Hi, we need a floor-standing six-axis arc welding robot for MIG/MAG work. The buyers are firms that build welding cells for makers of trailers, frames and farm machinery. They compare offers line by line and want a mid-priced machine that their own people can service. Plan on 600 a year. It carries 4 kg at the flange and reaches 2,008 mm from its turning axis to the wrist centre, at about 1 m above the floor, where the work sits. It should swing through at least 300°, move its three main axes at 170°/s or more and its wrist axes at 360°/s or more, and come back to a point within 0.1 mm. Complete, it must stay under 550 kg.

The usual complaint about welding robots is the torch cable. It's 22 mm thick, with a 10 mm air hose and a 5 mm sensor lead beside it, and it catches on fixtures. Ours mustn't, and a worn one has to be changed in the cell without taking the arm apart. The wire feeder weighs 4 kg and wants a short, straight run to the torch. Expect spatter, grinding dust and 0 to 45 °C.

Some things are fixed. The cells have four M20 floor anchors on a 760 mm square. Torch mounts use the ISO 9409-1 pattern with four M6 on a 63 mm circle. The control cabinet stands apart and feeds six servo motors at 200 V, 4,650 W in all. We're a machine builder with our own machine shop. At this volume there's no money for dies or moulds, and our fitters set robots up with hand gauges.

# The design

**What the arm has to carry**

The shoulder (J2) decides the large drives. I estimate 30 kg for the lower arm, 30 kg for the elbow with the feeder, 19 kg for the forearm and 4 kg for the wrist, plus the 4 kg load. Stretched out level, J2 holds 9.81 × (30 × 0.4 + 30 × 0.8 + 19 × 1.4 + 4 × 1.8 + 4 × 2.14) ≈ 770 N m.

Starting and stopping is worse for the stand. J2's peak of 3,000 N m on about 90 kg m² gives 33 rad/s². The shoulder then pushes sideways with 78 kg m × 33 = 2.6 kN. With the shoulder 0.975 m up, the floor sees 3.0 + 2.6 × 0.975 ≈ 5.5 kN m.

**Reach at work height**

The turret sets the shoulder 185 mm forward. The lower arm is 760 long, and the forearm runs 1,040 forward from a point 220 above the elbow axis: 185 + 760 + √(220² + 1,040²) = 2,008 mm.

Bolted straight to the floor, the shoulder would be at 525 mm and the reach at 1 m would drop by about 60 mm. A 450 mm pedestal lifts it to 975 mm and keeps all of the reach. The pedestal is a 203 mm square tube with four gussets, welded between a 900 mm floor plate and a top plate that is faced after welding. Even without the gussets, the column would see under 20 MPa, where mild steel yields at 235; its welds still have to be sized for fatigue.

**Keeping the torch cable off the fixtures**

Laid outside the forearm, a 22 mm cable bent at six diameters stands some 260 mm off the wrist in a loop, which is what catches. So the cable runs through the arm. The J4 shaft has a 56 mm bore and the tool flange a 50 mm bore with a 45 mm bush. Past the wrist, cable, hose and lead share a 40 mm jacket.

A forked forearm would shut the cable in. Mine is a beam on one side only, so the cable lies open beside it and can be drawn out once the torch is off. The price is a beam that bends and twists more than a fork.

The feeder sits on a shelf behind the elbow, with its wire line on the J4 axis. On the turret it would weigh nothing on J2, but the wire would have to pass two more moving joints.

**Drives within 4,650 W**

The split is 1,500, 2,000, 750, 200, 150 and 50 W. The ratios keep every motor under its 5,000 rpm:

- J1: 134.75 to 1, 195°/s, 4,380 rpm
- J2: 145 to 1, 200°/s, 4,830 rpm
- J3: 141 to 1, 200°/s, 4,700 rpm
- J4: 66 to 1, 420°/s, 4,620 rpm
- J5: 66.7 to 1, 420°/s, 4,670 rpm
- J6: 48.75 to 1, 600°/s, 4,875 rpm, and 70 more when J5 moves

J2 delivers 1,100 N m continuously against the 770 needed, so I leave out a balancer and its pivots. J3 needs about 230 N m and has 400. J1 has to accelerate about 125 kg m²; its 2,300 N m peak reaches full speed in about 0.2 s. With the load's centre 100 mm beyond the flange, J5 holds 9.81 × (4 × 0.32 + 4 × 0.12) = 17 N m and has 21.

J1 to J3 use cycloidal reducers whose own bearings carry the arm. J1's takes 2,450 N m of tilt running and twice that for a moment, which covers J2's peak with its side push: 3.0 + 2.6 × 0.45 ≈ 4.2 kN m. J4 turns in one crossed roller bearing, 80 × 120 × 16.

**A hollow J1**

A motor on the J1 axis would be simplest, but it fills the place where the harness must pass. I set it 105 mm aside, driving the hollow reducer through gears of 30 and 110 teeth. A fixed tube carries the harness up the middle. Between its clips the harness has 570 mm to twist in, so 170° makes 300° per metre, in cable rated for 360.

The end stop is a soft steel pin that bends and is then replaced. With the steel near its tensile strength, its 24 mm section resists with 24³ / 6 × 480 ≈ 1,100 N m, or 31 kN acting 36 mm from the root. Bending 44° takes 1,100 N m × 0.77 rad ≈ 840 J. The stretched arm at full speed has ½ × 125 × 3.4² ≈ 720 J, which leaves 120 J for the motor's rotor. Whether that's enough has to be worked out from its inertia, the turret's own and any torque still driving.

**Play in the wrist gears**

J4's last gears come after the reducer, so their play goes straight to the torch. Ordinary clearance is 0.15 mm at an 82.5 mm radius, or 0.4 mm at 220 mm. That misses the target fourfold. The pinion is therefore split, with six springs pushing its halves apart: 6 × 64 N × 28 mm × 110/50 ≈ 24 N m at the joint. The load asks 17 N m and the one-sided forearm some 8 N m at right angles to it, about 19 N m together. J6 has the same with three springs, good for 5 N m, where a load 50 mm off its axis asks 2.

J1's gears sit before the reducer, which divides their play by 36.75. With a 110-tooth gear in one piece that would leave 0.10 mm from end to end at full reach, and 0.11 mm at the flange, 220 mm farther out, which misses the target. So this gear is split and sprung as well. Its loose half lies under the fixed one, on the flange of the reducer's input. Three springs hold 3 × 64 N × 67 mm ≈ 13 N m there, or 470 N m at the joint. J1 stands upright, so at rest only friction and the pull of the cables ask for any.

The fixed half's teeth are 8.9 mm wide. At the motor's peak of 21.6 N m they carry 21,600 / 22.5 + 13,000 / 82.5 ≈ 1,120 N. That bends the pinion's teeth, the weaker ones, with 1,120 / (8.9 × 1.5 × 0.36) ≈ 230 MPa and presses the flanks with about 900 MPa, where case-hardened 16MnCr5 bears some 400 and 1,400. Whenever the J1 motor is out, a 4 mm pin through the grease hole above the gear holds its halves in line.

**Iron below the shoulder, aluminium above**

Base, turntable and turret are cast iron, since their weight costs J2 nothing. Lower arm, elbow, upper arm, forearm and wrist are A356 aluminium; in iron those castings would weigh about 2.7 times as much. The upper arm is a 156 mm tube with 8 mm walls. Even through its two windows, 1,000 N m gives only about 14 MPa, or 42 with a notch factor of 3, where A356 in T6 endures some 60, so the 122 mm circle of screws inside its front flange sets its diameter.

With no money for dies, the castings are sand cast. They carry draft of 1 to 2° on most faces, 2 to 3 mm of machining stock, and bearing seats cut from few sides. Most covers and brackets are laser-cut sheet, some bent or rolled. Spur gears are hobbed from 16MnCr5 and case-hardened. Motors, reducers, bearings, seals, belts, connectors, feeder and torch are bought.

**Cables, dust and grease**

Three different plugs under the base take motor power, encoders and feeder, and none fits another's socket. The leads to the arm break at keyed connectors in the turret, so either half of the harness can be renewed alone. From there they climb a fixed pipe to the J2 axis, run inside the lower arm and cross J3 in a conduit.

Lip seals, O-rings and liquid gasket close the grease rooms. The wrist motors and belts have a closed room of their own.

**Building and setting it**

Turret with J1 drive, elbow, and forearm with wrist are built on benches and then bolted together. The J1 motor lifts out through the opening under the deck cover. Each joint has a 4 mm reamed hole in either link; a two-pin gauge in both sets the encoder's zero.

**Check against the brief**

- Load of 4 kg: met by the torque estimates, with its centre up to 100 mm beyond the flange and 50 mm off the flange's axis.
- Reach: met, 2,008 mm.
- Swing: met, 340°.
- Speeds: met by gearing, 195°/s at the slowest main axis and 420°/s at the slowest wrist axis.
- Return within 0.1 mm: to be tested. Springs take up the play in the gears of J1, J4 and J6; the cycloidal reducers' own play and the one-sided forearm are the doubtful points. At full reach 0.1 mm is 0.17 arc minutes at J1, against which the maker's figure for lost motion must be set before release.
- Mass: met, 477 kg.
- Motors: met, 4,650 W at 200 V.
- Floor anchors: met for place, with four 22 mm holes on a 760 mm square. One anchor sees up to 5.5 / 1.07 ≈ 5 kN, which the buyer has to check for his floor.
- Torch mounts: met for screws, pin and the 80 mm outer pilot. A mount that centres in a small bore won't fit, because the cable needs that bore. This stays open: the buyer must say whether he has such mounts, which would need a new locating face.
- Cable clear of fixtures and changed in place: the path is open from end to end; to be tried in a cell. With J5 at 135°, though, the cable bends at about 170 / tan 67.5° ≈ 70 mm, or 3.2 diameters. Its maker must allow that, or J5's travel must shrink.
- Short, straight run from the feeder: met as far as the wrist, about 1 m along the J4 axis.
- Service by the users' own people: to be tried in a cell.
- Spatter, dust, 0 to 45 °C: to be tested.
- Price and 600 a year: not costed, nor are the shop's hours added up; both are due before release.

Two more weak spots remain. The harness bends at 37 mm with a 12 mm lead in it, only 3.1 diameters, where such cable commonly asks 4 even at rest. The bends must open to at least 48 mm, or this lead and the two of 11 mm be split into ones of 8 mm at most, and then the harness's life needs a test. The two M10 lifting eyes suit at most the 280 kg arm, not the arm on its pedestal, which for now has to be lifted from below. A crane driver may hook into them all the same and drop 477 kg, so before release eyes and lugs must be sized for the whole robot, and an arm pose worked out that keeps its centre of mass below them. The model doesn't have this yet: its lifting eyes and lugs are still sized for the arm alone.

design.py (build123d, millimetres) builds the pieces and their assembly, and ends with product, the parts list, where each made piece names the folder of its shop programs. Its other words: bodies: what moves as one, the first standing still; joins: how the copies of a body hold; joints: a tree, each at 0 in the pose drawn; couples: gears, screws, belts and cables; cables: drawn only; order: each copy with the way it comes from, and how far; show: about six seconds of the product at work; stands: false if it is held, hung or bolted down; mounted: what a wall, door or bench holds; yearly: how many are made in a year; spec: the ratings, loads, sizes and flows of such a product; drives: what moves each axis; tools: tool points with their payload; tolerances: datums, sizes and fits that matter, by piece. Part 1 of 6:

FILE: design.py
"""Six-axis arc welding robot, 2008 mm reach, 4 kg payload, torch cable through the arm, on a welded pedestal.

Each casting is drawn in the frame of its link: x forward, y to the left, z up, the origin on its joint's axis.
Round pieces and bought units stand along their own z.
"""
import functools
import math
from dataclasses import dataclass, replace

from build123d import *


# ---------------------------------------------------------------- axes and pose
PEDESTAL_H = 450
SHOULDER_X, SHOULDER_Z = 185, 525
LOWER_ARM_L = 760
ELBOW_RISE, FOREARM_L = 220, 1040
FLANGE_X = 220
POSE = {"J1": 40, "J2": -14, "J3": 16, "J4": 55, "J5": 96, "J6": 0}  # from lower arm upright, forearm and wrist level
# Here J3 is counted against the lower arm, where it runs from buffer to buffer
TRAVEL = {"J1": (-170, 170), "J2": (-100, 155), "J3": (-150, 85), "J4": (-155, 155), "J5": (-135, 135), "J6": (-205, 205)}

# ---------------------------------------------------------------- shop sizes
STOCK = 3  # machining stock on castings
BLEND = 8  # fillets of castings
LEAD = 0.5  # lead-in chamfers
PLAY = 0.04  # off a spigot's diameter
TIGHT = 0.01  # on a shaft under a bearing, k5, and off a bore round one, N7
THIN, SHEET, THICK, PLATE = 1.52, 2.28, 3.04, 4.76  # stock gauges
PITCH = {3: 0.5, 4: 0.7, 5: 0.8, 6: 1, 8: 1.25, 10: 1.5, 12: 1.75, 16: 2}
TAP_DRILL = {3: 2.5, 4: 3.3, 5: 4.2, 6: 5, 8: 6.8, 10: 8.5, 12: 10.2, 16: 14}
CLEAR = {3: 3.4, 4: 4.5, 5: 5.5, 6: 6.6, 8: 9, 10: 11, 12: 13.5, 16: 18}
CAP_HEAD = {3: 5.5, 4: 7, 5: 8.5, 6: 10, 8: 13, 10: 16, 12: 18, 16: 24}  # ISO 4762
BUTTON_HEAD = {3: 5.7, 4: 7.6, 5: 9.5, 6: 10.5, 10: 17.5}  # ISO 7380
SINK = {3: 6.5, 4: 8, 5: 10, 6: 11, 8: 15, 10: 18, 12: 20}
CORD, CORD_GROOVE = 2, (2.7, 1.6)  # O-rings: width and depth of the groove
DRILL_POINT, JIG_POINT = 140, 118

WAYS = {"+X": Vector(1, 0, 0), "-X": Vector(-1, 0, 0), "+Y": Vector(0, 1, 0), "-Y": Vector(0, -1, 0), "+Z": Vector(0, 0, 1), "-Z": Vector(0, 0, -1)}


# ---------------------------------------------------------------- sketches
def spot(way, level, u=0, v=0):
    """The point at that level along an axis; u and v are the other two coordinates, in the order x, y, z."""
    return Vector(*{"X": (level, u, v), "Y": (u, level, v), "Z": (u, v, level)}[way[1]])


def on(way, level, points=((0, 0),)):
    """Places on a face, each with its z pointing out of the face."""
    return [Plane(spot(way, level, *p), x_dir=spot(way, 0, 1, 0), z_dir=WAYS[way]).location for p in points]


def lifted(places, by):
    return [p * Pos(0, 0, by) for p in places]


def polar(radius, angle, centre=(0, 0)):
    return centre[0] + radius * math.cos(math.radians(angle)), centre[1] + radius * math.sin(math.radians(angle))


def circle_of(pcd, count, start=0, centre=(0, 0)):
    return [polar(pcd / 2, start + 360 * k / count, centre) for k in range(count)]


def grid(us, vs):
    return [(u, v) for u in us for v in vs]


def outline(*corners):
    """A face through corners (u, v) or (u, v, radius)."""
    points, ends = [Vector(c[0], c[1]) for c in corners], []
    for k, c in enumerate(corners):
        here = points[k]
        a, b = (points[k - 1] - here).normalized(), (points[(k + 1) % len(points)] - here).normalized()
        radius, half = c[2] if len(c) > 2 else 0, math.acos(a.dot(b)) / 2
        ends.append((here + a * (radius / math.tan(half)), here + (a + b).normalized() * (radius / math.sin(half) - radius), here + b * (radius / math.tan(half))))
    return closed(ends)


def wrap(*circles):
    """A face round circles (u, v, radius) in anticlockwise order, as a belt lies; a negative radius is a hollow."""
    sides, ends = [], []
    for a, b in zip(circles, circles[1:] + circles[:1]):
        sides.append(math.degrees(math.atan2(b[1] - a[1], b[0] - a[0]) - math.acos((a[2] - b[2]) / math.dist(a[:2], b[:2]))))
    for k, (u, v, radius) in enumerate(circles):
        turn = (sides[k] - sides[k - 1]) % 360 - (360 if radius < 0 else 0)
        ends.append(tuple(Vector(*polar(radius, sides[k - 1] + turn * f, (u, v))) for f in (0, 0.5, 1)))
    return closed(ends)


def closed(arcs):
    """A face from arcs (start, middle, end) and the straight lines between them."""
    edges = []
    for (start, middle, end), after in zip(arcs, arcs[1:] + arcs[:1]):
        if (start - end).length > 1e-6:
            edges.append(Edge.make_three_point_arc(start, middle, end))
        if (after[0] - end).length > 1e-6:
            edges.append(Edge.make_line(end, after[0]))
    return Face(Wire(edges))


def oblong(u0, u1, v0, v1, radius=0):
    return outline((u0, v0, radius), (u1, v0, radius), (u1, v1, radius), (u0, v1, radius))


def square(side, radius=0, at=(0, 0)):
    return oblong(at[0] - side / 2, at[0] + side / 2, at[1] - side / 2, at[1] + side / 2, radius)


def disc(d, at=(0, 0)):
    return Face(Wire.make_circle(d / 2, Plane((*at, 0))))


def drawn(way, level, face):
    """The face, laid at that level and looking along the way, ready to be extruded."""
    face = Pos(spot(way, level)) * ({"X": Plane.YZ, "Y": Plane.XZ, "Z": Plane.XY}[way[1]] * face)
    return face if face.normal_at().dot(WAYS[way]) > 0 else -face


def arc_slot(inner, width, half_angle):
    """A slot that curves about the origin, with its middle on +x."""
    r, a = width / 2, half_angle
    arc = lambda radius, *angles, centre=(0, 0): tuple(Vector(*polar(radius, angle, centre)) for angle in angles)
    return closed([arc(inner + width, -a, 0, a), arc(r, a, a + 90, a + 180, centre=polar(inner + r, a)), arc(inner, a, 0, -a), arc(r, 180 - a, 270 - a, -a, centre=polar(inner + r, -a))])


def dowel_slot(dowels, d):
    """For the second of two dowels: it runs along the line to the first."""
    (u0, v0), (u1, v1) = dowels
    angle = math.degrees(math.atan2(v1 - v0, u1 - u0))
    return wrap(*[(*polar(0.75, angle + turn, dowels[1]), d / 2) for turn in (0, 180)])


def end_edges(part, way):
    """The rim of the face that lies furthest along the way."""
    return max(part.faces(), key=lambda f: f.center().dot(WAYS[way])).edges()


def boss(way, level, face, height, draft=0, round_off=0):
    """A drafted extrusion with its end rounded off."""
    with BuildPart(mode=Mode.PRIVATE) as body:
        extrude(drawn(way, level, face), amount=height, taper=draft)
        if round_off:
            fillet(end_edges(body, way), round_off)
    return body.part


def spun(way, profile, at=(0, 0)):
    """A body of revolution from corners (level, radius) or (level, radius, fillet), about an axis through at."""
    with BuildPart(mode=Mode.PRIVATE) as body:
        section = Plane(spot(way, 0, *at), x_dir=spot(way, 1), z_dir=spot(way, 1).cross(spot(way, 0, 0, 1)))
        revolve(section * outline(*profile), axis=Axis(spot(way, 0, *at), spot(way, 1)))
    return body.part


def gear_outline(module, teeth, backlash):
    """Involute teeth of 20 degrees, one of them on +x."""
    pitch_r = module * teeth / 2
    base, tip, root = pitch_r * math.cos(math.radians(20)), pitch_r + module, pitch_r - 1.25 * module
    involute = lambda r: math.tan(a := math.acos(min(base / r, 1))) - a
    half = lambda r: math.degrees((math.pi * module / 2 - backlash) / (2 * pitch_r) + involute(pitch_r) - involute(r))
    foot, arcs = root + 0.25 * module, []
    for k in range(teeth):
        at = lambda r, side, more=0: Vector(*polar(r, 360 * k / teeth + side * (half(r) + math.degrees(more / r))))
        arcs += [(at(root, -1, 0.2 * module),) * 3, (at(foot, -1), at(pitch_r, -1), at(tip, -1)), (at(tip, 1), at(pitch_r, 1), at(foot, 1)), (at(root, 1, 0.2 * module),) * 3]
    return closed(arcs)


def holed(face, *rows):
    """The face less round holes, given as rows (diameter, points)."""
    return Face(face.outer_wire(), [*face.inner_wires(), *[disc(d, at).outer_wire() for d, points in rows for at in points]])


@dataclass
class Fold:
    """A bend along y that starts at x in the flat; a positive angle folds up."""
    x: float
    angle: float
    radius: float
    thickness: float
    k = 0.38

    @property
    def allowance(self):
        return math.radians(abs(self.angle)) * (self.radius + self.k * self.thickness)


def folded(flat, folds):
    """The flat, bent at each fold in turn."""
    t, place, start = folds[0].thickness, Location(), -1000
    with BuildPart(mode=Mode.PRIVATE) as sheet:
        for fold in [*folds, None]:
            strip = (flat & oblong(start, fold.x if fold else 1000, -1000, 1000)).faces()[0]
            leg = Solid.extrude(strip, (0, 0, t)).moved(place)
            add(leg)
            if fold:
                pivot = Pos(fold.x, 0, t + fold.radius if fold.angle > 0 else -fold.radius)
                end = Solid.extrude(strip, (0, 0, t)).faces().sort_by(Axis.X)[-1]
                add(Solid.revolve(end, abs(fold.angle), Axis(pivot.position, (0, -fold.angle, 0))).moved(place))
                place, start = place * pivot * Rot(0, -fold.angle, 0) * pivot.inverse() * Pos(-fold.allowance, 0, 0), fold.x + fold.allowance
    return sheet.part


@dataclass
class Rolled:
    """A cover rolled about y with its middle on +z; the holes lie at angles and heights."""
    radius: float
    thickness: float
    half_angle: float
    length: float
    corner: float
    hole: float
    angles: tuple
    heights: tuple

    def section(self):
        return Rot(0, -self.half_angle, 0) * drawn("+X", 0, oblong(-self.length / 2, self.length / 2, self.radius, self.radius + self.thickness))

    def screws(self):
        return [Rot(0, a, 0) * Pos(0, h, self.radius + self.thickness) for a in self.angles for h in self.heights]


# ---------------------------------------------------------------- machined features
@dataclass
class Holes:
    """Holes from places on a face. kind: drill, tap, ream, or flat for a counterbore or spot face; above: stock over the face."""
    places: list
    d: float
    depth: float
    kind: str = "drill"
    through: bool = False
    above: float = 0
    pitch: float = 0
    point: float = DRILL_POINT

    @property
    def drill(self):
        if self.kind == "tap":
            return TAP_DRILL[self.d] if self.pitch == PITCH[self.d] else self.d - self.pitch
        return self.d - (0.2 if self.d < 13 else 0.5) if self.kind == "ream" else self.d

    @property
    def drill_depth(self):
        return self.depth + (0.5 if self.through else {"tap": 2 * self.pitch, "ream": 1}.get(self.kind, 0))

    def tools(self):
        top, r, core = self.above + 0.5, self.d / 2, self.drill / 2
        profile = [(top, 0), (top, r), (-self.depth - 0.5 * self.through, r)]
        if self.through or self.kind == "flat":
            profile += [(profile[-1][0], 0)]
        else:
            profile += [(-self.depth, core), (-self.drill_depth, core)] * (core < r) + [(-self.drill_depth - core / math.tan(math.radians(self.point / 2)), 0)]
        tool = Solid.revolve(Face(Wire.make_polygon([(radius, 0, z) for z, radius in profile])), 360, Axis.Z)
        return [tool.moved(p) for p in self.places]


@dataclass
class Seat:
    """A round recess with its floor at one level, cut down from another. A fit is H7 and has a lead-in at its mouth."""
    way: str
    floor: float
    top: float
    d: float
    at: tuple = (0, 0)
    fit: bool = False

    def tools(self):
        r, up = self.d / 2, math.copysign(1, self.top - self.floor)
        mouth = [(self.top - up * LEAD, r), (self.top, r + LEAD)] if self.fit else [(self.top, r)]
        return [spun(self.way, [(self.floor, 0), (self.floor, r), *mouth, (self.top, 0)], self.at)]


@dataclass
class Pocket:
    """All within an outline, between two levels. Faced: the outline has no walls, and a face mill runs over it."""
    way: str
    floor: float
    top: float
    shape: Face
    faced: bool = False

    def tools(self):
        return [Solid.extrude(drawn(self.way, self.floor, self.shape), WAYS[self.way] * abs(self.top - self.floor))]


def faced(way, level, shape):
    return Pocket(way, level, level + (2 * STOCK + 1) * (1 if way[0] == "+" else -1), shape, True)


def tapped(places, d, depth, **more):
    return Holes(places, d, depth, "tap", **{"pitch": PITCH[d], **more})


def cleared(places, d, depth, **more):
    return Holes(places, CLEAR[d], depth, through=True, **more)


def sunk(places, d, depth, **more):
    return Holes(places, SINK[d], depth, "flat", **more)


def grease_way(place, d, depth, step, above):
    """A plug's thread, M10 x 1, and the long way behind it: the tap drill goes down to the step, and leads a smaller drill on."""
    return [Holes([place], 9, step, above=above, point=JIG_POINT), Holes(lifted([place], -step), d, depth - step, point=JIG_POINT), tapped([place], 10, 11, above=above, pitch=1)]


class ZeroHole(Holes):
    """Each joint has one in either link. At the joint's zero the two pins of a gauge drop into both, and its encoder is set"""

    def __init__(self, place):
        super().__init__([place], 4, 6, "ream", above=1, point=JIG_POINT)


def machined(cuts):
    """The tools of all cuts, to be subtracted."""
    return [tool for cut in cuts for tool in cut.tools()]


@dataclass
class Turned:
    """A round piece along z: steps (diameter, from, to) outside and inside; every outer corner has a lead-in."""
    outside: list
    inside: list = ()
    grooves: list = ()

    def contour(self, steps, sign):
        """Points (z, radius) along the steps; sign is 1 outside and -1 inside."""
        points = []
        for k, (d, z0, z1) in enumerate(steps):
            r = d / 2
            for z, into, j in ((z0, 1, k - 1), (z1, -1, k + 1)):
                rise = sign * (r - steps[j][0] / 2) if 0 <= j < len(steps) else r
                lead = LEAD if rise > 2 * LEAD else rise if 0 < rise < 1.2 * LEAD else 0  # a low shoulder stays square
                points += [(z, r - sign * lead), (z + into * lead, r)][::into]
        return list(dict.fromkeys((round(z, 6), round(r, 6)) for z, r in points))

    def section(self):
        ends = self.outside[0][1], self.outside[-1][2]
        bore = self.contour(self.inside, -1) if self.inside else [(z, 0) for z in ends]
        face = Face(Wire.make_polygon([(r, 0, z) for z, r in self.contour(self.outside, 1) + bore[::-1]]))
        for d, z0, z1 in self.grooves:
            face = face.cut(Face(Wire.make_polygon([(d / 2, 0, z0), (d, 0, z0), (d, 0, z1), (d / 2, 0, z1)])))
        return face


@dataclass
class Gear:
    module: float
    teeth: int
    z0: float
    z1: float

    @property
    def tip(self):
        return self.module * (self.teeth + 2)

    @property
    def width(self):
        return self.z1 - self.z0

    @property
    def backlash(self):
        return 0.05 * self.module

    def gaps(self):
        return drawn("+Z", self.z0, Face(disc(self.tip + 2).outer_wire(), [gear_outline(self.module, self.teeth, self.backlash).outer_wire()]))


@dataclass
class Servo:
    """AC servo motor with brake and absolute encoder, named by rated torque and top speed: flange on z = 0, shaft to -z, plug to -x."""
    name: str
    side: float
    corner: float  # across the flange's corners
    flange: float
    pcd: float
    screw: int
    pilot: float
    shaft: float
    shaft_l: float
    key: float  # 0: a flat
    stator_l: float
    brake_l: float
    encoder_d: float
    encoder_l: float
    kg: float

    def screws(self, at=(0, 0)):
        return circle_of(self.pcd, 4, 45, at)

    @property
    def pilot_h(self):
        return 3.5 if self.key else 2.5

    @property
    def plug(self):
        """Height, width, and the level of its middle."""
        return min(self.side / 5, 16), min(self.side / 2.5, 40), 0.62 * self.stator_l

    @property
    def back(self):
        return self.stator_l + self.brake_l

    @property
    def ring(self):
        """Bore of the O-ring in its flange."""
        return round(self.pilot) + 6


J1_SERVO = Servo("AC servo motor 200 V 1.5 kW, 7.2 N m, 5000 rpm, brake 24 V 12 N m, absolute encoder", 130, 165, 12, 145, 8, 110, 22, 32, 6, 96, 34, 66, 26, 8.2)
J2_SERVO = Servo("AC servo motor 200 V 2 kW, 9.5 N m, 5000 rpm, brake 24 V 24 N m, absolute encoder", 176, 222, 16, 200, 12, 114.3, 28, 48, 8, 106, 42, 70, 36, 15)
J3_SERVO = Servo("AC servo motor 200 V 750 W, 3.6 N m, 5000 rpm, brake 24 V 8 N m, absolute encoder", 130, 165, 12, 145, 8, 110, 22, 32, 6, 96, 36, 66, 24, 6.5)
J4_SERVO = Servo("AC servo motor 200 V 200 W, 0.64 N m, 5000 rpm, brake 24 V 1.3 N m, absolute encoder", 60, 80, 7, 70, 4, 50, 11, 24, 0, 62, 32, 52, 20, 1.3)
J5_SERVO = Servo("AC servo motor 200 V 150 W, 0.48 N m, 5000 rpm, brake 24 V 0.48 N m, absolute encoder", 40, 54, 5, 46, 3, 30, 8, 25, 0, 74, 30, 38, 18, 0.8)
J6_SERVO = replace(J5_SERVO, name="AC servo motor 200 V 50 W, 0.16 N m, 5000 rpm, brake 24 V 0.16 N m, absolute encoder", stator_l=50, kg=0.55)  # on the same flange
SHAFT_SHOULDER, END_THREAD, ENCODER_PLUG = 15, 19, 12  # keyed motors: from the flange to the shaft's shoulder; M8 in the shaft's end


@dataclass
class Cycloid:
    """Two-stage cycloidal reducer on its own angular contact bearings: flange seat on z = 0, output to +z."""
    name: str
    ratio: float
    body: float
    below: float
    flange: float
    flange_t: float
    pcd: float
    screw: int
    out_d: float
    out_z: float
    out_pcd: float
    out_count: int
    out_screw: int
    bore: float
    kg: float
    start: float = 0

    def case_screws(self, at=(0, 0)):
        return circle_of(self.pcd, 12, self.start, at)

    def out_screws(self, at=(0, 0)):
        return circle_of(self.out_pcd, self.out_count, 90, at)

    @property
    def ring(self):
        """Bore of the O-ring in its output face."""
        return self.bore + 10


# The J1 bearings take twice their running moment, 4900 N m, for the moment of J2's peak torque.
J1_CYCLOID = Cycloid("cycloidal reducer, hollow, size 100, 36.75 to 1, 980 N m, moment 2450 N m", 36.75, 199, 20, 250, 24, 226, 10, 160, 49, 125, 10, 12, 86, 19.5, 15)
J2_CYCLOID = Cycloid("cycloidal reducer, size 125, 145 to 1, 1225 N m, moment 3430 N m", 145, 186, 18, 221, 24, 204, 10, 150, 58, 112, 12, 12, 45, 13.9)
J3_CYCLOID = Cycloid("cycloidal reducer, size 42, 141 to 1, 412 N m, moment 1660 N m", 141, 133, 22, 159, 20, 147, 6, 108, 46, 80, 10, 10, 37, 6.3)


@dataclass
class Wave:
    """Strain wave unit with a crossed roller bearing: the flange lies under z = 0, the output looks to +z."""
    name: str
    ratio: int
    body: float
    flange: float
    flange_t: float
    screws: list
    screw: int
    out_d: float
    out_z: float
    out_pcd: float
    out_count: int
    out_screw: int
    out_bore: float
    rear_d: float
    rear_z: float
    hub_d: float
    hub_z: float
    bore: float
    grams: float

    def out_screws(self):
        return circle_of(self.out_pcd, self.out_count, 180 / self.out_count)


J4_WAVE = Wave("strain wave reducer, gearhead 20, 30 to 1, 15 N m", 30, 62, 94, 8, grid((-19, 19), (-38, 38)), 5, 46, 29, 32, 6, 5, 16, 60, 30, 28, 26, 11, 1100)
J5_WAVE = Wave("strain wave reducer, flat hollow high-torque unit 17, 50 to 1, 21 N m, bore 14", 50, 62, 78, 5, circle_of(70, 12), 3, 52, 25, 40, 8, 4, 20, 60, 7, 32, 8, 14, 750)
J6_WAVE = Wave("strain wave reducer, unit 14, 30 to 1, 4 N m", 30, 44, 68, 5, [polar(30.5, a) for a in (-120, -45, 45, 120)], 4, 36, 17, 26, 6, 3, 12, 54, 11, 20, 13, 8, 380)


@dataclass
class Connector:
    """Flange socket, with its flange on z = 0, and the cable plug that is screwed on from +z."""
    name: str
    at: tuple
    body: float
    flange: float
    spacing: float
    screw: int
    thread: float
    pitch: float
    nose: float
    plug_d: float
    clamp_d: float
    plug_l: float
    grams: float

    def screws(self, at=(0, 0)):
        return grid(*[(c - self.spacing / 2, c + self.spacing / 2) for c in at])


FEEDER_LINE = Connector("M23, 9 contacts, keyed, 160 V 8 A", (-303, -78), 20, 32, 24, 3, 23, 1, 16, 27, 25, 56, 125)
ENCODER_LINE = replace(FEEDER_LINE, name="M23, 17 contacts, keyed, 125 V 7 A", at=(-258, -78))
POWER_LINE = Connector("MIL-DTL-5015 shell 40, insert 40-10, keyed, 500 V, 9 contacts of 46 A, 16 of 13 A, 4 of 80 A", (-281, 30), 61, 70, 55.6, 4, 63.5, 1.588, 22, 69, 42, 70, 620)
# A ring nut holds this socket, so that it is slim enough to be drawn through the conduit and the pipe on its lead
BREAK_LINE = Connector("M17, keyed, 4 contacts of 630 V 20 A and 8 of 3.6 A", (0, 0), 20, 0, 0, 0, 17, 1, 15, 22, 22, 48, 70)
CONNECTORS = {"Feeder": FEEDER_LINE, "Encoder": ENCODER_LINE, "Power": POWER_LINE}

# ---------------------------------------------------------------- pedestal
FLOOR_SIDE, FLOOR_T, ANCHOR_D, ANCHOR_AT = 900, 15.88, 22, 380
COLUMN_SIDE, COLUMN_WALL, COLUMN_R = 203.2, 9.53, 19
TOP_SIDE, TOP_R, TOP_STOCK, TOP_T = 396, 32, 25.4, 24
COLUMN_H = PEDESTAL_H - TOP_T - FLOOR_T
GUSSET_T, GUSSET_TOP, GUSSET_FOOT, GUSSET_TOE = 12.7, 84, 325, 12

# ---------------------------------------------------------------- base
DRUM_D, DRUM_H, DRUM_WALL, DRUM_DRAFT = 418, 185, 14, 1
FOOT_SIDE, FOOT_R, FOOT_H, LEDGE_H, LEDGE_HALF = 400, 32, 24, 12, 108
FOOT_BOLTS, FOOT_DOWELS = grid((-168, 168), (-168, 168)), [(-144, -180), (144, -180)]
BOX_X, BOX_HALF, BOX_Z0, BOX_Z1, BOX_WALL, BOX_FRONT = -350, 125, 30, 152, 13, -224
BASE_WEB_Z0, BASE_FLOOR_Z0, J1_SEAT_Z = 28, 34, 52
TUBE_D, TUBE_BORE, TUBE_TOP, TUBE_FLANGE, TUBE_FLANGE_T = 70, 62, 172, 98, 6
TUBE_SCREWS = circle_of(85, 4, 45)
SIDE_COVER_HALF, SIDE_COVER_Z0, SIDE_COVER_Z1, SIDE_SCREW_IN = 21, 20, 130, 9  # half its angle
LID_SCREWS = grid((-334, -262, -190), (-116, 116))
PLATE_SCREWS = grid((-342, -284, -226), (-117, 117))
LANE, HARNESS_CLIP_D = 13, 22  # the harness passes J1 as two bundles, each so far from the middle
BASE_CLIP_X, SILL_Z, SILL_WINDOW = -218, 84, (112, 52)  # its clips stand on the sill between box and drum, and are reached under the box's lid
# The stop pin stands out of the turntable's band, and its sleeve meets the stop block's post 1 degree past either end of the travel.
# From full speed the pin takes the 830 J of stretched arm and rotor by bending 44 degrees under 31 kN; two dowels pass this from block to drum.
# The pin's foot is let into the band, which bears 80 MPa. Two screws hold it against tipping with 21 kN, and come out to renew it
STOP_SEAT_R, STOP_Z0, STOP_BAR_T, STOP_BAR_H, STOP_BAR_HALF, STOP_SCREW_Y, STOP_DOWEL_Y, STOP_DOWEL = 204, 152, 16, 32, 64, 35, 53, (12, 30)
POST_X0, POST_X1, POST_W, POST_H = 36, 56, 36, 64  # from the seat
STOP_PIN_D, STOP_PIN_L, STOP_PIN_ROOT = 24, 54, 3
PIN_SEAT_R, PIN_FOOT_T, PIN_FOOT_HALF, PIN_FOOT_H, PIN_FOOT_CORNER, PIN_FOOT_PLAY, PIN_SCREW_Y = 184, 20, 42, 29, 7, 0.1, 30
SLEEVE_D, SLEEVE_BORE, SLEEVE_L, SLEEVE_X = 36, 23, 34, 18  # the last from the pin's root
EARTH_AT, EARTH_Z, EARTH_WASHER = (-327, 60), 128, (6.4, 12, 1.6)  # a bare lug in the box


def drum_r(z):
    return DRUM_D / 2 - (z + STOCK) * math.tan(math.radians(DRUM_DRAFT))


def radial(radius, angle, z, aside=0):
    """A place on a drum, looking outward."""
    return Rot(0, 0, angle) * Plane((radius, aside, z), x_dir=(0, 1, 0), z_dir=(1, 0, 0)).location


SIDE_COVER_Z = (SIDE_COVER_Z0 + SIDE_COVER_Z1) / 2
SIDE_COVER_R = drum_r(SIDE_COVER_Z) + 0.1
SIDE_COVER_AT = Pos(0, -SIDE_COVER_R, SIDE_COVER_Z) * Rot(-DRUM_DRAFT, 0, 0) * Plane((0, SIDE_COVER_R, 0), x_dir=(1, 0, 0), z_dir=(0, -1, 0)).location
SIDE_SCREW_ANGLE, SIDE_SCREW_H = SIDE_COVER_HALF - 2.5, (SIDE_COVER_Z1 - SIDE_COVER_Z0) / 2 - SIDE_SCREW_IN
SIDE_COVER = Rolled(SIDE_COVER_R, SHEET, SIDE_COVER_HALF, SIDE_COVER_Z1 - SIDE_COVER_Z0, 5, CLEAR[5], (-SIDE_SCREW_ANGLE, SIDE_SCREW_ANGLE), (-SIDE_SCREW_H, SIDE_SCREW_H))
SIDE_SCREWS = [SIDE_COVER_AT * p for p in SIDE_COVER.screws()]
DRUM_SCREW = radial(drum_r(24), 245, 24) * Rot(-DRUM_DRAFT, 0, 0)  # for the cell's equipotential lead
J1_ZERO = 105  # the angle of its zero holes
# Each cycloidal reducer has a grease port on its motor's side and one on its output side, so that new grease drives air and old grease through
# its discs and bearings. The second is drilled between two of the carrier's screws, and opens into the carrier's bore inside its O-ring
PORT_D, PORT_RIB, HUB_PORT_STEP = 6, 20, 42
J1_DRAIN_ANGLE, J1_DRAIN_Z, J1_DRAIN_R, J1_DRAIN_D, J1_DRAIN_STEP = 72, 43, 41, 8, 88
J1_DRAIN = radial(drum_r(J1_DRAIN_Z) - 0.5, J1_DRAIN_ANGLE, J1_DRAIN_Z)


def on_stop_seat(aside):
    """Two places on the drum's round seat, one to either side, looking along x."""
    return on("+X", math.sqrt(STOP_SEAT_R ** 2 - aside ** 2), [(y, STOP_Z0 + STOP_BAR_H / 2) for y in (-aside, aside)])


BAND_D, BAND_Z0, BAND_Z1, BAND_HOLE_Z, BAND_PAIR = 416, 188, 219, 204, 10
J1_CASE_Z = J1_SEAT_Z + J1_CYCLOID.out_z
J1_MOTOR_Z, J1_WELL, J1_WELL_R, DISH_D, DISH_Z = 166, 142, 30, 326, 150
J1_SEAL = (TUBE_D, 85, 8)  # DIN 3760 form A, on the cable tube; the motor's O-ring lies on the land beside its seat
CENTRE_GEAR, CENTRE_LOOSE, J1_PINION = Gear(1.5, 110, 7.1, 16), Gear(1.5, 110, 0, 7), Gear(1.5, 30, 0, 18)
J1_MOTOR_AT = (0, CENTRE_GEAR.module * (CENTRE_GEAR.teeth + J1_PINION.teeth) / 2)
CENTRE_GEAR_Z, CENTRE_BORE, CENTRE_HUB, CENTRE_SCREWS = 134, 78, 108, circle_of(98, 6)
J1_PINION_Z = J1_MOTOR_Z - SHAFT_SHOULDER - J1_PINION.z1
TURRET_SCREWS = [polar(180, 135 + 30 * k) for k in range(10)]
TURRET_DOWELS = [polar(180, a) for a in (0, 210)]
J1_PLUG = on("+Z", J1_MOTOR_Z + STOCK, [polar(70, 208)])
# The harness leaves the tube in a free bow, to the clips on its bracket. From clip to clip it has 570 mm to twist in, which is 300 degrees a metre
# in cable rated for 360, and the bow gives 25 mm where the outer leads ask for 5.
TURRET_CLIP_X, TURRET_CLIP_Z, BRACKET_FLOOR_Z = -90, 292, J1_MOTOR_Z + STOCK
HARNESS_FOOT_X, HARNESS_FOOT_L, HARNESS_HALF, HARNESS_SHELF, HARNESS_SHELF_HALF = -136, 30, 24, 20, 41
HARNESS_SCREWS = grid([HARNESS_FOOT_X + 12], (-14, 14))
# Each lead to the arm is broken by a connector on a second bracket, so that the base's harness and the arm's are made up and renewed apart.
BREAK_X, BREAK_Y, BREAK_HALF, BREAK_FOOT_L, BREAK_TOP, BREAK_NUT_T, BREAK_BACK = -20, -74, 28, 28, 265, 4, 34
BREAKS = [*grid((BREAK_Y - 14, BREAK_Y + 14), (250, 222)), (BREAK_Y, 197)]
BREAK_SCREWS = grid([0], (BREAK_Y - 14, BREAK_Y + 10))

# ---------------------------------------------------------------- turret
SKIRT_R, SKIRT_Z, DOME_R, DOME_Z, DOME_ROUND, TURRET_WALL, TURRET_DRAFT = 210, 238, 164, 292, 90, 12, 1
REAR_DECK_Z, DECK_Z, STEP_X0, STEP_X1, DECK_FRONT = 298, 338, -124, -100, 160
REAR_X, REAR_HALF, REAR_Z0, REAR_Z1 = -232, 58, 226, 298
HOOD_D, HOOD_Y0, HOOD_Y1, HOOD_POCKET = 258, -125, 35, 239
TOWER_X, TOWER_BLEND, RIB_Y, RIB_X, RIB_TOP, RIB_KNEE, RIB_FOOT = 78, 36, -65, 45, 593, 462, -100
J2_AT, J2_SEAT_Y, J2_MOTOR_Y = (SHOULDER_X, SHOULDER_Z), 0, -38
NEAR_EYE, NEAR_EYE_Z, FAR_EYE, FAR_EYE_Z, FAR_LUG = (-54, -150), 329, (-57, 192), 367, 29
FAR_LUG_X, FAR_LUG_Y = FAR_EYE[0] + FAR_LUG / 2, FAR_EYE[1] - FAR_LUG / 2  # its faces toward the deck cover
BACK_BUFFER_AT, BACK_BUFFER = (-82, 108), (40, 25)  # diameter, height
FRONT_BUFFER, BUFFER = Pos(DECK_FRONT, 0, 304) * Rot(0, 0, TURRET_DRAFT) * on("+X", 0, [(85, 0)])[0], (30, 24)
SIDE_PAD, SIDE_PAD_Y = [(38, 345), (38, 390)], -129
RIB_HOLES, J2_LEAD_AT = [(55, -84), (66, -104)], (118, -78)
COVER_X0, COVER_X1, COVER_HALF, COVER_NECK = -192, 40, 96, -54
HATCH, HATCH_R, HATCH_COVER, HATCH_COVER_Y = 138, 26, 72, (32, 187)  # the J1 motor is lifted out here
DECK_SCREWS = [(-140, -80), (-140, 80), (-182, -34), (-182, 34)], [(-80, -44), (-80, 80), (33, -44), (33, 22), (0, 181)]
BATTERY_CASE_T, BATTERY_FLOOR = 23, 7
PACK, PACK_AT, BOARD, BOARD_T, BOARD_AT, BOARD_SCREWS = (52, 46, 15.5), (-21.5, 0), (36, 38), 1.6, (28, 9), [(-13, -15), (13, 15)]
BATTERY_SCREWS = grid((-53, 53), (-29, 0, 29))
BATTERY_Z = (REAR_Z0 + REAR_Z1) / 2
DECK_HOLES = grid([-148], (-103, 103))
# The grey pipe stands still on the turret and ends on the J2 axis, so that the cables in it only twist
PIPE_D, PIPE_WALL, PIPE_R, PIPE_Y, PIPE_ENDS = 38.1, 2.1, 58, 225, (137, 140)
PIPE_AT, PIPE_PAD_Y, PIPE_PAD, PIPE_SCREWS = (126, 288), 160, (96, 156, 245, 318), [(-11, 33), (11, 33)]

# ---------------------------------------------------------------- lower arm
ARM_Y0, ARM_Y1, ARM_TOP_Y, ARM_PARTING, ARM_WALL, ARM_EDGE, ARM_DRAFT = 40, 140, 100, 80, 9, 14, 1.5
HUB_R, TOP_HUB_R, ARM_BACK, ARM_WAIST, ARM_THINS = 108, 96, -108, 72, (630, 725)
TOP_RING_D, TOP_RING_Y = 196, 24
J3_AT, J3_SEAT_Y, J3_MOTOR_Y = (0, LOWER_ARM_L), -6, -50
J2_OUT_Y, J3_OUT_Y = J2_SEAT_Y + J2_CYCLOID.out_z, J3_SEAT_Y + J3_CYCLOID.out_z
J2_BOLT_Y, J3_BOLT_Y, J2_WASHER, J3_WASHER = 78, 58, (13, 24, 2.5), (10.5, 20, 2)
SHOULDER_COVER_D, SHOULDER_COVER_T, SHOULDER_COVER_Y, SHOULDER_SCREWS = 180, 6.35, 138, circle_of(166, 6)
ELBOW_COVER_D, ELBOW_COVER_T, ELBOW_COVER_Y, ELBOW_SCREWS = 128, 6.35, 98, circle_of(118, 4, 45)
ARM_PADS, ARM_PAD = [(-44, 600), (-62, 190)], (62, 66, 5)  # width, height, rise
ARM_PAD_Y = ARM_Y0 - ARM_PAD[2] + 0.5
ARM_PAD_SCREWS, ARM_PAD_HOLES = [(-40, 584), (-57, 208)], [(-49, 606), (-68, 185)]
ARM_BUFFER_Y, ARM_BUFFER_Z, ARM_HOLES = 57, 655, [(-77, 657), (16, 654)]
ARM_HATCH, ARM_HATCH_AT, ARM_HATCH_RIM, ARM_HATCH_SCREWS = (56, 100), (-10, 540), 16, grid((-36, 36), (-48, 48))
# The conduit leaves the J3 axis in a swivel and arches to the gear cover, clear of all that the lower arm and its buffers sweep
CONDUIT_D, CONDUIT_BORE, FITTING_T, FITTING_H, FITTING_SCREWS = 34, 29, 4, 14, circle_of(54, 2)
CONDUIT_CLIP_Y, ELBOW_CLIP_Y, CONDUIT_Z = 112, 82, 202

# ---------------------------------------------------------------- elbow and J4
RING_D, RING_Y1, BLOCK_Y0, BLOCK_X, BLOCK_Z0, BLOCK_TOP = 192, 21, -28, -156, 15, 110
J4_AT, CASE_R, LOBE_R, BARREL_R, CASE_FOOT = (0, ELBOW_RISE), 100, 50, 84, 108
CASE_X0, CASE_X1, CHAMBER_X, GEAR_COVER_T = 76, 128, 100, 14
CASE_CREST = [(87, 81.5, -10), (74, 85, 3), (49, 99, -10), (0, 0, CASE_R), (-38, 96, 3), (-52, 97.5, -10)]  # two flat-topped steps of case and cover, about the J4 axis
J4_GEAR, J4_PINION = Gear(1.5, 110, 15, 29), Gear(1.5, 50, 0, 8)
LOBE_AT = (J4_GEAR.module * (J4_GEAR.teeth + J4_PINION.teeth) / 2, ELBOW_RISE)
J4_BEARING, J4_BEARING_X, BARREL_X = (80, 120, 16), 180, 193
J4_BORE, J4_SHAFT_X0, J4_GEAR_X, J4_HEAD_D, J4_HEAD_X = 56, 90, 65, 100, 218
RETAINER_D, RETAINER_X1, RETAINER_GAP = 164, 213, 0.2  # it presses the bearing's outer ring, not the housing; an O-ring closes the gap
RETAINER_RING, GEARHEAD_RING_Z = J4_BEARING[1] + 2, 8  # that O-ring's bore, and where the one on the gearhead's spigot lies
RETAINER_SCREWS, J4_GEAR_SCREWS, J4_HEAD_SCREWS = circle_of(144, 8, 22.5), circle_of(68, 8), circle_of(80, 8, 22.5)
J4_GEAR_DOWEL, J4_HEAD_DOWEL = [polar(34, 67.5)], [polar(40, 0)]
J4_ZERO_X, J4_ZERO_TOP, COVER_SPARE_HOLE, COVER_SPARE_SCREW = 169, ELBOW_RISE + 104, (30, 70), (59, 63)
GEAR_COVER_SCREWS = [*[polar(93.5, a, J4_AT) for a in (95, 150, 205, 265)], *[polar(45.5, a, LOBE_AT) for a in (-60, 0, 70)]]
SIDE_BOSS, SIDE_BOSS_Y, SIDE_BOSS_HOLES = (CASE_X0 - STOCK, 156, 204, 252), -100, [(146, 214), (146, 244)]
J4_DOG_AT, DOG_WASHER, J4_STOP_X = (60, 0), (13, 24, 2.5), 109  # a screw's head on the gear meets the stop screw 12 degrees past either end of the travel
GUIDE_D, GUIDE_L, GUIDE_WALL, GUIDE_SCREWS = 88, 24, 4, circle_of(71, 4, 22.5)
SHELF_SCREWS, BRACE_SCREWS = [(-140, -4), (-100, -4)], [(-132, 40), (-132, 76)]

# ---------------------------------------------------------------- feeder and its shelf
SHELF_X0, SHELF_X1, SHELF_Y0, SHELF_Y1, SHELF_LIP = -276, -62, -88, 22, 26
GUARD_D, GUARD_WALL, GUARD_Y = 60.325, 3, (-34, 22)
BRACE_X0, BRACE_X1, BRACE_Z0 = -264, -118, 16
FEEDER_X0, FEEDER_X1, FEEDER_Y0, FEEDER_Y1, FEEDER_Z0, FEEDER_Z1 = -243, -77, -46, 28, 150, 282
FEEDER_SCREWS = grid((-228, -180), (-14, 12))
ROLL_D, ROLL_X, KNOB_X, KNOB_TOP, INLET_X, OUTLET_X = 40, (-188, -132), (-226, -94), 322, -290, 20
HOSE_CLIPS, HOSE_CLIP_D = [(-254, -60), (-180, -60)], 28

# ---------------------------------------------------------------- upper arm and forearm
UPPER_X0, UPPER_X1, UPPER_R, COLLAR_X, UPPER_WALL, UPPER_FLANGE = 215, 600, 78, 281, 8, 15
FRONT_BAND_X, FRONT_BAND_HALF = 520, 61  # between the covers, the tube's front end stands flush with them
WINDOW_X, WINDOW_HALF = (318, 562), 29
UPPER_BORE, UPPER_WASHER, DRIVER_HOLE, FORE_DOWEL = 60, (6.4, 12, 1.6), 13, [polar(61, 180)]
LEAD_CLIP_X, LEAD_CLIP_Y, LEAD_CLIP_D = 400, 66, 10  # the wrist motors' leads are held here
COLLAR_SCREW, NUB_Z = Rot(81, 0, 0) * Pos(244, 0, UPPER_R + 2), 16
ARM_COVER_X, ARM_COVER_HALF, ARM_SCREW_ANGLE, ARM_SCREW_X = (283, 597), 38, 31, (296, 440, 574)
FORE_X0, DISC_X, FORE_SPIGOT, FORE_SCREWS = UPPER_X1 - FOREARM_L, -414, 100, circle_of(122, 8, 22.5)
HUMP_X0, HUMP_X1, HUMP_Y, HUMP_Z0, HUMP_Z1 = -418, -288, -54, 27, 100
STEP_X, STEP_Y, BEAM_Y0, BEAM_Y1, BEAM_KNEE, BEAM_HEEL, TIP_R, FORE_RIM, FORE_DRAFT = -178, 40, 104, 142, -250, -4, 51, 10, 1
BEAM_WALL, BEAM_SCREW = 7, on("-Y", BEAM_Y0, [(-60, -8)])  # a blanking screw beside the wrist's hub
J5_SEAT_Y = 111
# The motor room is closed. Its two leads come in through a slit rubber insert, whose seat lets their plugs pass
INSERT_D, INSERT_L, INSERT_NIP, INSERT_X, INSERT_AT, INSERT_LANE, WRIST_LEAD_D = 22, 12, 2.4, -424, (0, 50), 4.5, 5
BELT_PITCH, BELT_W, MOTOR_TEETH, J5_TEETH, J5_BELT_TEETH, J6_BELT_TEETH = 3, 6, 30, 40, 256, 285
J5_BELT_Y, J6_BELT_Y, WRIST_MOTOR_Z = 126, 136, 60
PULLEY_FACE, PULLEY_RIM, PULLEY_L = 7.2, 1.2, 9.6
MOTOR_PLATE_DROP, MOTOR_PLATE_SCREWS = 20, [(-11, -32), (11, -32)]  # from the belt down to the motor's flange
MOTOR_LEDGE_Y = 88  # the back of the motor plates' ledges


def belt_span(belt_teeth, n1, n2):
    """The distance between two pulleys' axes."""
    straight = BELT_PITCH * (belt_teeth - (n1 + n2) / 2)
    return (straight + math.sqrt(straight ** 2 - 2 * (BELT_PITCH * (n2 - n1) / math.pi) ** 2)) / 4


J5_SPAN, J6_SPAN = belt_span(J5_BELT_TEETH, MOTOR_TEETH, J5_TEETH), belt_span(J6_BELT_TEETH, MOTOR_TEETH, MOTOR_TEETH)
J5_MOTOR_AT, J6_MOTOR_AT = [(-math.sqrt(span ** 2 - WRIST_MOTOR_Z ** 2), WRIST_MOTOR_Z) for span in (J5_SPAN, J6_SPAN)]
J5_PLATE_Y, J6_PLATE_Y = J5_BELT_Y - MOTOR_PLATE_DROP, J6_BELT_Y - MOTOR_PLATE_DROP
BELT_COVER_SCREWS = [(46, 0), (-60, 57), (-170, 78), (-285, 95), (-400, 95), (-400, 1), (-285, -12), (-170, -26), (-60, -39)]

# ---------------------------------------------------------------- wrist and torch
WRIST_HUB_D, WRIST_Y0, WRIST_Y1, WRIST_BARREL_D, WRIST_X1 = 88, 23, 102.5, 77, 170
J5_OUT_Y, WRIST_WALL_Y, BEVEL_ROOM = J5_SEAT_Y - J5_WAVE.out_z, 77, 56
CAP_D, CAP_SCREWS = 78, circle_of(68, 4, 45)
J6_GEAR, J6_PINION, BEVEL_TEETH, BEVEL_BACK = Gear(1, 78, 1, 10), Gear(1, 48, 0, 4.5), 24, 22
BARREL_AT = (J6_GEAR.module * (J6_GEAR.teeth + J6_PINION.teeth) / 2, 0)
# The drive shaft runs in two bearings. A wave washer of 100 N presses the rear one on its shoulder through a sleeve, against 35 N of thrust
# from mitre gear and wave generator; the front one floats in that sleeve
DRIVE_BEARING, DRIVE_BEARING_X, FRONT_BEARING_X, DRIVE_SLEEVE_D, DRIVE_SLEEVE_X = (12, 32, 10), 31, 146, 52, 141
WAVE_WASHER_OD, WAVE_WASHER_ID, WAVE_WASHER_T, WAVE_WASHER_H = 51.6, 43.5, 0.6, 2.4  # 4.8 high when free
CIRCLIP_12, CIRCLIP_16 = (11.5, 1, 1.1, 1.8, 3.3), (15.2, 1, 1.1, 2.2, 3.7)  # DIN 471: groove, ring, slot, back, lug
J6_RING_D, J6_SPLIT_X, J6_NIP = 98, 197, 0.1
J6_BEARING, J6_BEARING_X, J6_SHOULDERS, J6_BORE = (60, 76, 8), 199, (65.5, 70), 50
J6_SEAL, J6_SEAL_X, J6_NUT, J6_NUT_PITCH = (58, 72, 8), 171, (60, 72, 6), 1
CABLE_BUSH, BUSH_X = (45, J6_BORE + 0.1, 45), 172.5  # shut in between a shoulder and the torch bracket's spigot
J6_COVER_SCREWS, J6_RING_SCREWS = [polar(33, a, BARREL_AT) for a in (-82, 0, 82)], circle_of(90, 7)[1:]
J6_DOWEL, J6_DOWELS, WRIST_DOWEL = 4, [polar(44, 180), polar(33, -22, BARREL_AT)], polar(30.5, 22)  # the last lies about the barrel's axis
J6_SCREWS, WRIST_DOWELS = [[(BARREL_AT[0] + u, v) for u, v in points] for points in (J6_WAVE.screws, [WRIST_DOWEL])]
TOOL_D, TOOL_T, TOOL_SCREWS, TOOL_PIN = 80, 10, circle_of(63, 4, 45), (-31.5, 0)  # screws, pin and outer pilot of ISO 9409-1-63-4-M6; the bore is opened to 50 for the cable
TORCH_Y, BRACKET_T, SENSOR_D, SENSOR_L, SENSOR_SCREWS = 42, 12, 48, 52, circle_of(26, 3, 0, (42, 0))
HOLDER_L, HOLDER_W, HANDLE_L, NECK_D, NECK_R, NECK_BEND, NOZZLE_L = 58, 36, 98, 17, 85, 55, 104

CLIP_T, CLIP_W = 1.5, 12


def clip_reach(d):
    """From a P-clip's bundle to its screw."""
    return d / 2 + 8


def clip_rise(d):
    """From a P-clip's seat to the middle of its bundle."""
    return d / 2 + CLIP_T


CLIP_SCREW = LANE + clip_reach(HARNESS_CLIP_D)
BASE_CLIP_SCREWS, TURRET_CLIP_SCREWS = [grid([x], (-CLIP_SCREW, CLIP_SCREW)) for x in (BASE_CLIP_X, TURRET_CLIP_X)]


# ================================================================ castings: the body as cast, its cored room, and what is machined
def base_body():
    with BuildPart() as base:
        add(boss("+Z", -STOCK, disc(DRUM_D + 10), LEDGE_H + STOCK, 2))
        add(boss("+Z", -STOCK, disc(DRUM_D), DRUM_H + 2 * STOCK, DRUM_DRAFT))
        fillet(base.edges(Select.NEW), 4)
        ledge = outline((-LEDGE_HALF, LEDGE_H, 3), (LEDGE_HALF, LEDGE_H, 3), (LEDGE_HALF + 3, 40), (-LEDGE_HALF - 3, 40))  # the foot is low between its four pads
        add(boss("+Z", -STOCK, square(FOOT_SIDE, FOOT_R), FOOT_H + STOCK + 1, 2, 3) - [boss(way, -FOOT_SIDE, ledge, 2 * FOOT_SIDE) for way in ("+X", "+Y")])
        side = [(BOX_X - 1, BOX_HALF + 2, 9), (-168, BOX_HALF + 2, 40), (-122, 160)]
        box = boss("+Z", -STOCK, outline(*side[::-1], *[(x, -y, *r) for x, y, *r in side]), BOX_Z1 + 2 * STOCK, DRUM_DRAFT)
        add(box - boss("+Z", -2 * STOCK, oblong(2 * BOX_X, -FOOT_SIDE / 2 + 4, -DRUM_D, DRUM_D), BOX_Z0 + STOCK))
    return base.part


def base_room():
    inner, floor = DRUM_D / 2 - DRUM_WALL, J1_SEAT_Z - 2
    with BuildPart() as room:
        add(spun("+Z", [(-2 * STOCK, 0), (-2 * STOCK, inner - 6), (BASE_WEB_Z0, inner - 6, 8), (BASE_WEB_Z0, 92), (BASE_FLOOR_Z0 - STOCK, 86), (BASE_FLOOR_Z0 - STOCK, TUBE_D / 2 - STOCK),
                        (J1_SEAT_Z + STOCK, TUBE_D / 2 - STOCK), (J1_SEAT_Z + STOCK, 90), (floor, 96), (floor, inner - 1, 8), (DRUM_H + 2 * STOCK, inner - 2), (DRUM_H + 2 * STOCK, 0)]))
        add(Rot(0, 0, J1_DRAIN_ANGLE) * boss("+Z", floor - 1, oblong(80, DRUM_D / 2, -PORT_RIB / 2, PORT_RIB / 2), J1_SEAT_Z + STOCK - floor + 1, 3), mode=Mode.SUBTRACT)  # rib over the grease port
        extrude(drawn("+Z", 20, oblong(-178, -118, -50, 50, 20)), amount=40)  # the harness passes the floor here
        extrude(drawn("+Z", 15, oblong(BOX_X + BOX_WALL, BOX_FRONT, BOX_WALL - BOX_HALF, BOX_HALF - BOX_WALL, 10)), amount=BOX_Z1)
        extrude(drawn("-Z", EARTH_Z + 1, oblong(BOX_X, EARTH_AT[0] + 9, EARTH_AT[1] - 9, EARTH_AT[1] + 9, 6)), amount=20, mode=Mode.SUBTRACT)
        extrude(drawn("+X", BOX_FRONT - 10, oblong(-SILL_WINDOW[0] / 2, SILL_WINDOW[0] / 2, SILL_Z, SILL_Z + SILL_WINDOW[1], 12)), amount=60)
        extrude([drawn("+Z", SILL_Z + 20, oblong(BOX_FRONT - 10, x + 6, y - 7, y + 7, 5)) for x, y in BASE_CLIP_SCREWS], amount=BOX_Z1 - SILL_Z)  # ways of the key
        extrude(drawn("-Y", -170, oblong(-54, 54, 62, 112, 12)), amount=60)  # window behind the side cover
    return room.part

def base_cuts():
    lid = oblong(BOX_X - 22, -150, -BOX_HALF - 22, BOX_HALF + 22, 10) - disc(DRUM_D + 1)
    return [
        faced("-Z", 0, square(FOOT_SIDE + 60)),
        Pocket("-Z", BOX_Z0, BOX_Z0 - 2 * STOCK, oblong(BOX_X - 22, -215, -BOX_HALF - 22, BOX_HALF + 22, 10)),
        Seat("-Z", BASE_FLOOR_Z0, BASE_FLOOR_Z0 - 2 * STOCK, 156),
        Seat("-Z", BASE_FLOOR_Z0 + 1, BASE_FLOOR_Z0, TUBE_D + 0.4, fit=True),  # leads the tube's O-ring in
        faced("+Z", DRUM_H, disc(DRUM_D + 40)),
        Pocket("+Z", BOX_Z1, BOX_Z1 + 2 * STOCK, lid.faces()[0]),
        Seat("+Z", J1_SEAT_Z, J1_SEAT_Z + STOCK, J1_CYCLOID.out_d, fit=True),
        Seat("+Z", BASE_FLOOR_Z0 - 1, J1_SEAT_Z, TUBE_D, fit=True),
        cleared(on("+Z", J1_SEAT_Z, J1_CYCLOID.out_screws()), 12, J1_SEAT_Z - BASE_FLOOR_Z0),
        Holes(on("+Z", FOOT_H, FOOT_BOLTS), 34, 0, "flat", above=2),
        cleared(on("+Z", FOOT_H, FOOT_BOLTS), 16, FOOT_H),
        tapped(on("-Z", BASE_FLOOR_Z0, TUBE_SCREWS), 5, 10),
        tapped(on("+Z", BOX_Z1, LID_SCREWS), 4, 9),
        Holes(on("+Z", EARTH_Z, [EARTH_AT]), 14, 0, "flat", above=1),
        tapped(on("+Z", EARTH_Z, [EARTH_AT]), 6, 11),
        tapped(on("-Z", BOX_Z0, PLATE_SCREWS), 5, 10),
        tapped(lifted(SIDE_SCREWS, -SHEET), 5, 10, above=0.5),
        Pocket("+Z", STOP_Z0, DRUM_H, arc_slot(STOP_SEAT_R, 20, 19)),
        tapped(on_stop_seat(STOP_SCREW_Y), 10, DRUM_WALL, through=True, above=2),
        Holes(on_stop_seat(STOP_DOWEL_Y), STOP_DOWEL[0], DRUM_WALL, "ream", True, 2),
        Holes(on("-Z", 0, FOOT_DOWELS[:1]), 10, 13, "ream"),
        Pocket("-Z", 13, 0, dowel_slot(FOOT_DOWELS, 10 + PLAY / 2)),
        Holes(on("+Z", FOOT_H + 1, FOOT_DOWELS), 8, FOOT_H - 11, through=True),  # the dowels are driven out from here
        tapped(on("+Z", SILL_Z, BASE_CLIP_SCREWS), 5, 11),
        tapped([DRUM_SCREW], 8, 12.5, above=0.5),
        Holes(on("+Z", J1_SEAT_Z, [polar(J1_DRAIN_R, J1_DRAIN_ANGLE)]), PORT_D, J1_SEAT_Z - J1_DRAIN_Z),
        *grease_way(J1_DRAIN, J1_DRAIN_D, drum_r(J1_DRAIN_Z) - J1_DRAIN_R - 2, J1_DRAIN_STEP, 1),
        ZeroHole(radial(drum_r(DRUM_H - 12), J1_ZERO, DRUM_H - 12)),
    ]


def make_base():
    with BuildPart() as base:
        add(base_body())
        add(base_room(), mode=Mode.SUBTRACT)
        add(machined(base_cuts()), mode=Mode.SUBTRACT)
    return base.part


def turntable_body():
    with BuildPart() as table:
        add(boss("+Z", BAND_Z0, disc(BAND_D), BAND_Z1 + STOCK - BAND_Z0, 1))
        add(boss("-Z", BAND_Z0, disc(DISH_D), BAND_Z0 - DISH_Z, 2, 8))
        add(boss("-Z", BAND_Z0, square(J1_WELL + 16, J1_WELL_R + 8, J1_MOTOR_AT), BAND_Z0 - DISH_Z + 2, 2, 6))
        add(boss("-Z", DISH_Z + 1, wrap((0, 0, 128), (*J1_MOTOR_AT, 40)), DISH_Z + 1 - J1_CASE_Z + STOCK, 2))
    return table.part


def turntable_room():
    floor = J1_MOTOR_Z + STOCK
    with BuildPart() as room:
        add(boss("-Z", BAND_Z1 + 2 * STOCK, disc(DISH_D - 24), BAND_Z1 + 2 * STOCK - floor, 3, 8))
        add(boss("-Z", BAND_Z1 + 2 * STOCK, square(J1_WELL - 4, J1_WELL_R, J1_MOTOR_AT), BAND_Z1 + 2 * STOCK - floor, 2))
        add(spun("+Z", [(J1_CASE_Z - 2 * STOCK, 0), (J1_CASE_Z - 2 * STOCK, J1_CYCLOID.body / 2 - STOCK), (J1_CASE_Z + J1_CYCLOID.below - 2, J1_CYCLOID.body / 2 - STOCK - 1),
                        (J1_CASE_Z + J1_CYCLOID.below - 2, 91), (DISH_Z + 4, 89.5, 4), (DISH_Z + 4, TUBE_D / 2 - 1), (floor + 1, TUBE_D / 2), (floor + 1, 0)]))
    return room.part


def turntable_cuts():
    well = square(J1_WELL, J1_WELL_R, J1_MOTOR_AT) + disc(112)
    band = [radial(BAND_D / 2, 30 * k, BAND_HOLE_Z, y) for k in range(12) for y in (-BAND_PAIR, BAND_PAIR) if k != 6]
    half = PIN_FOOT_HALF + PIN_FOOT_PLAY / 2
    return [
        faced("+Z", BAND_Z1, disc(BAND_D + 40)),
        Pocket("+Z", J1_MOTOR_Z, BAND_Z1, well.faces()[0]),
        Seat("+Z", J1_MOTOR_Z - 4, J1_MOTOR_Z, J1_SERVO.pilot, J1_MOTOR_AT, True),
        Seat("+Z", J1_PINION_Z - 4, J1_MOTOR_Z - 4, J1_PINION.tip + 6, J1_MOTOR_AT),
        Seat("+Z", J1_CASE_Z + 19, J1_PINION_Z - 4, 34, J1_MOTOR_AT),
        Seat("+Z", J1_MOTOR_Z - J1_SEAL[2], J1_MOTOR_Z, J1_SEAL[1], fit=True),
        Seat("+Z", DISH_Z + 3, J1_MOTOR_Z - J1_SEAL[2], TUBE_D + 6),
        Pocket("+Z", BAND_Z0 - 1, BAND_Z1, oblong(-BAND_D / 2 - 16, -PIN_SEAT_R, -half, half, PIN_FOOT_CORNER - 0.5)),
        faced("-Z", J1_CASE_Z, disc(320)),
        Seat("-Z", J1_CASE_Z + J1_CYCLOID.below + 1, J1_CASE_Z, J1_CYCLOID.body, fit=True),
        Holes(on("-Z", BAND_Z0 + 1, TURRET_SCREWS), 20, 0, "flat", above=1),
        cleared(on("+Z", BAND_Z1, TURRET_SCREWS), 10, BAND_Z1 - BAND_Z0),
        Holes(on("+Z", BAND_Z1, TURRET_DOWELS), 10, 14, "ream"),
        tapped(on("+Z", J1_MOTOR_Z, J1_SERVO.screws(J1_MOTOR_AT)), 8, J1_MOTOR_Z - DISH_Z + 2, through=True),
        tapped(J1_PLUG, 10, J1_MOTOR_Z + STOCK - DISH_Z - 4, through=True, pitch=1),
        tapped(on("-Z", J1_CASE_Z, J1_CYCLOID.case_screws()), 10, 19),
        tapped(band, 8, 16),
        tapped(on("-X", -PIN_SEAT_R, grid((-PIN_SCREW_Y, PIN_SCREW_Y), [BAND_HOLE_Z])), 10, 22),
        tapped(on("+Z", BRACKET_FLOOR_Z, HARNESS_SCREWS + BREAK_SCREWS), 5, 8.5),
        ZeroHole(radial(BAND_D / 2, J1_ZERO, BAND_HOLE_Z)),
    ]


def make_turntable():
    with BuildPart() as table:
        add(turntable_body())
        add(turntable_room(), mode=Mode.SUBTRACT)
        add(machined(turntable_cuts()), mode=Mode.SUBTRACT)
    return table.part


def parted(face, back, front, draft, level=0):
    """A side view, drawn out both ways from the parting across y."""
    return boss("-Y", level, face, level - back, draft) + boss("+Y", level, face, front - level, draft)


def deck_plan(inset):
    return outline((REAR_X - 20, -REAR_HALF + inset), (-196 + inset, -REAR_HALF + inset, 6), (-166 + inset, -104 + inset, 25), (-110, -120 + inset, 25), (200, -120 + inset), (200, 75 - 1.4 * inset),
                   (80 - 0.4 * inset, 197 - inset, 100 - inset), (-70 + 0.4 * inset, 197 - inset, 110 - inset), (-166 + inset, 108 - 0.4 * inset, 40), (-196 + inset, REAR_HALF - inset, 6), (REAR_X - 20, REAR_HALF - inset))
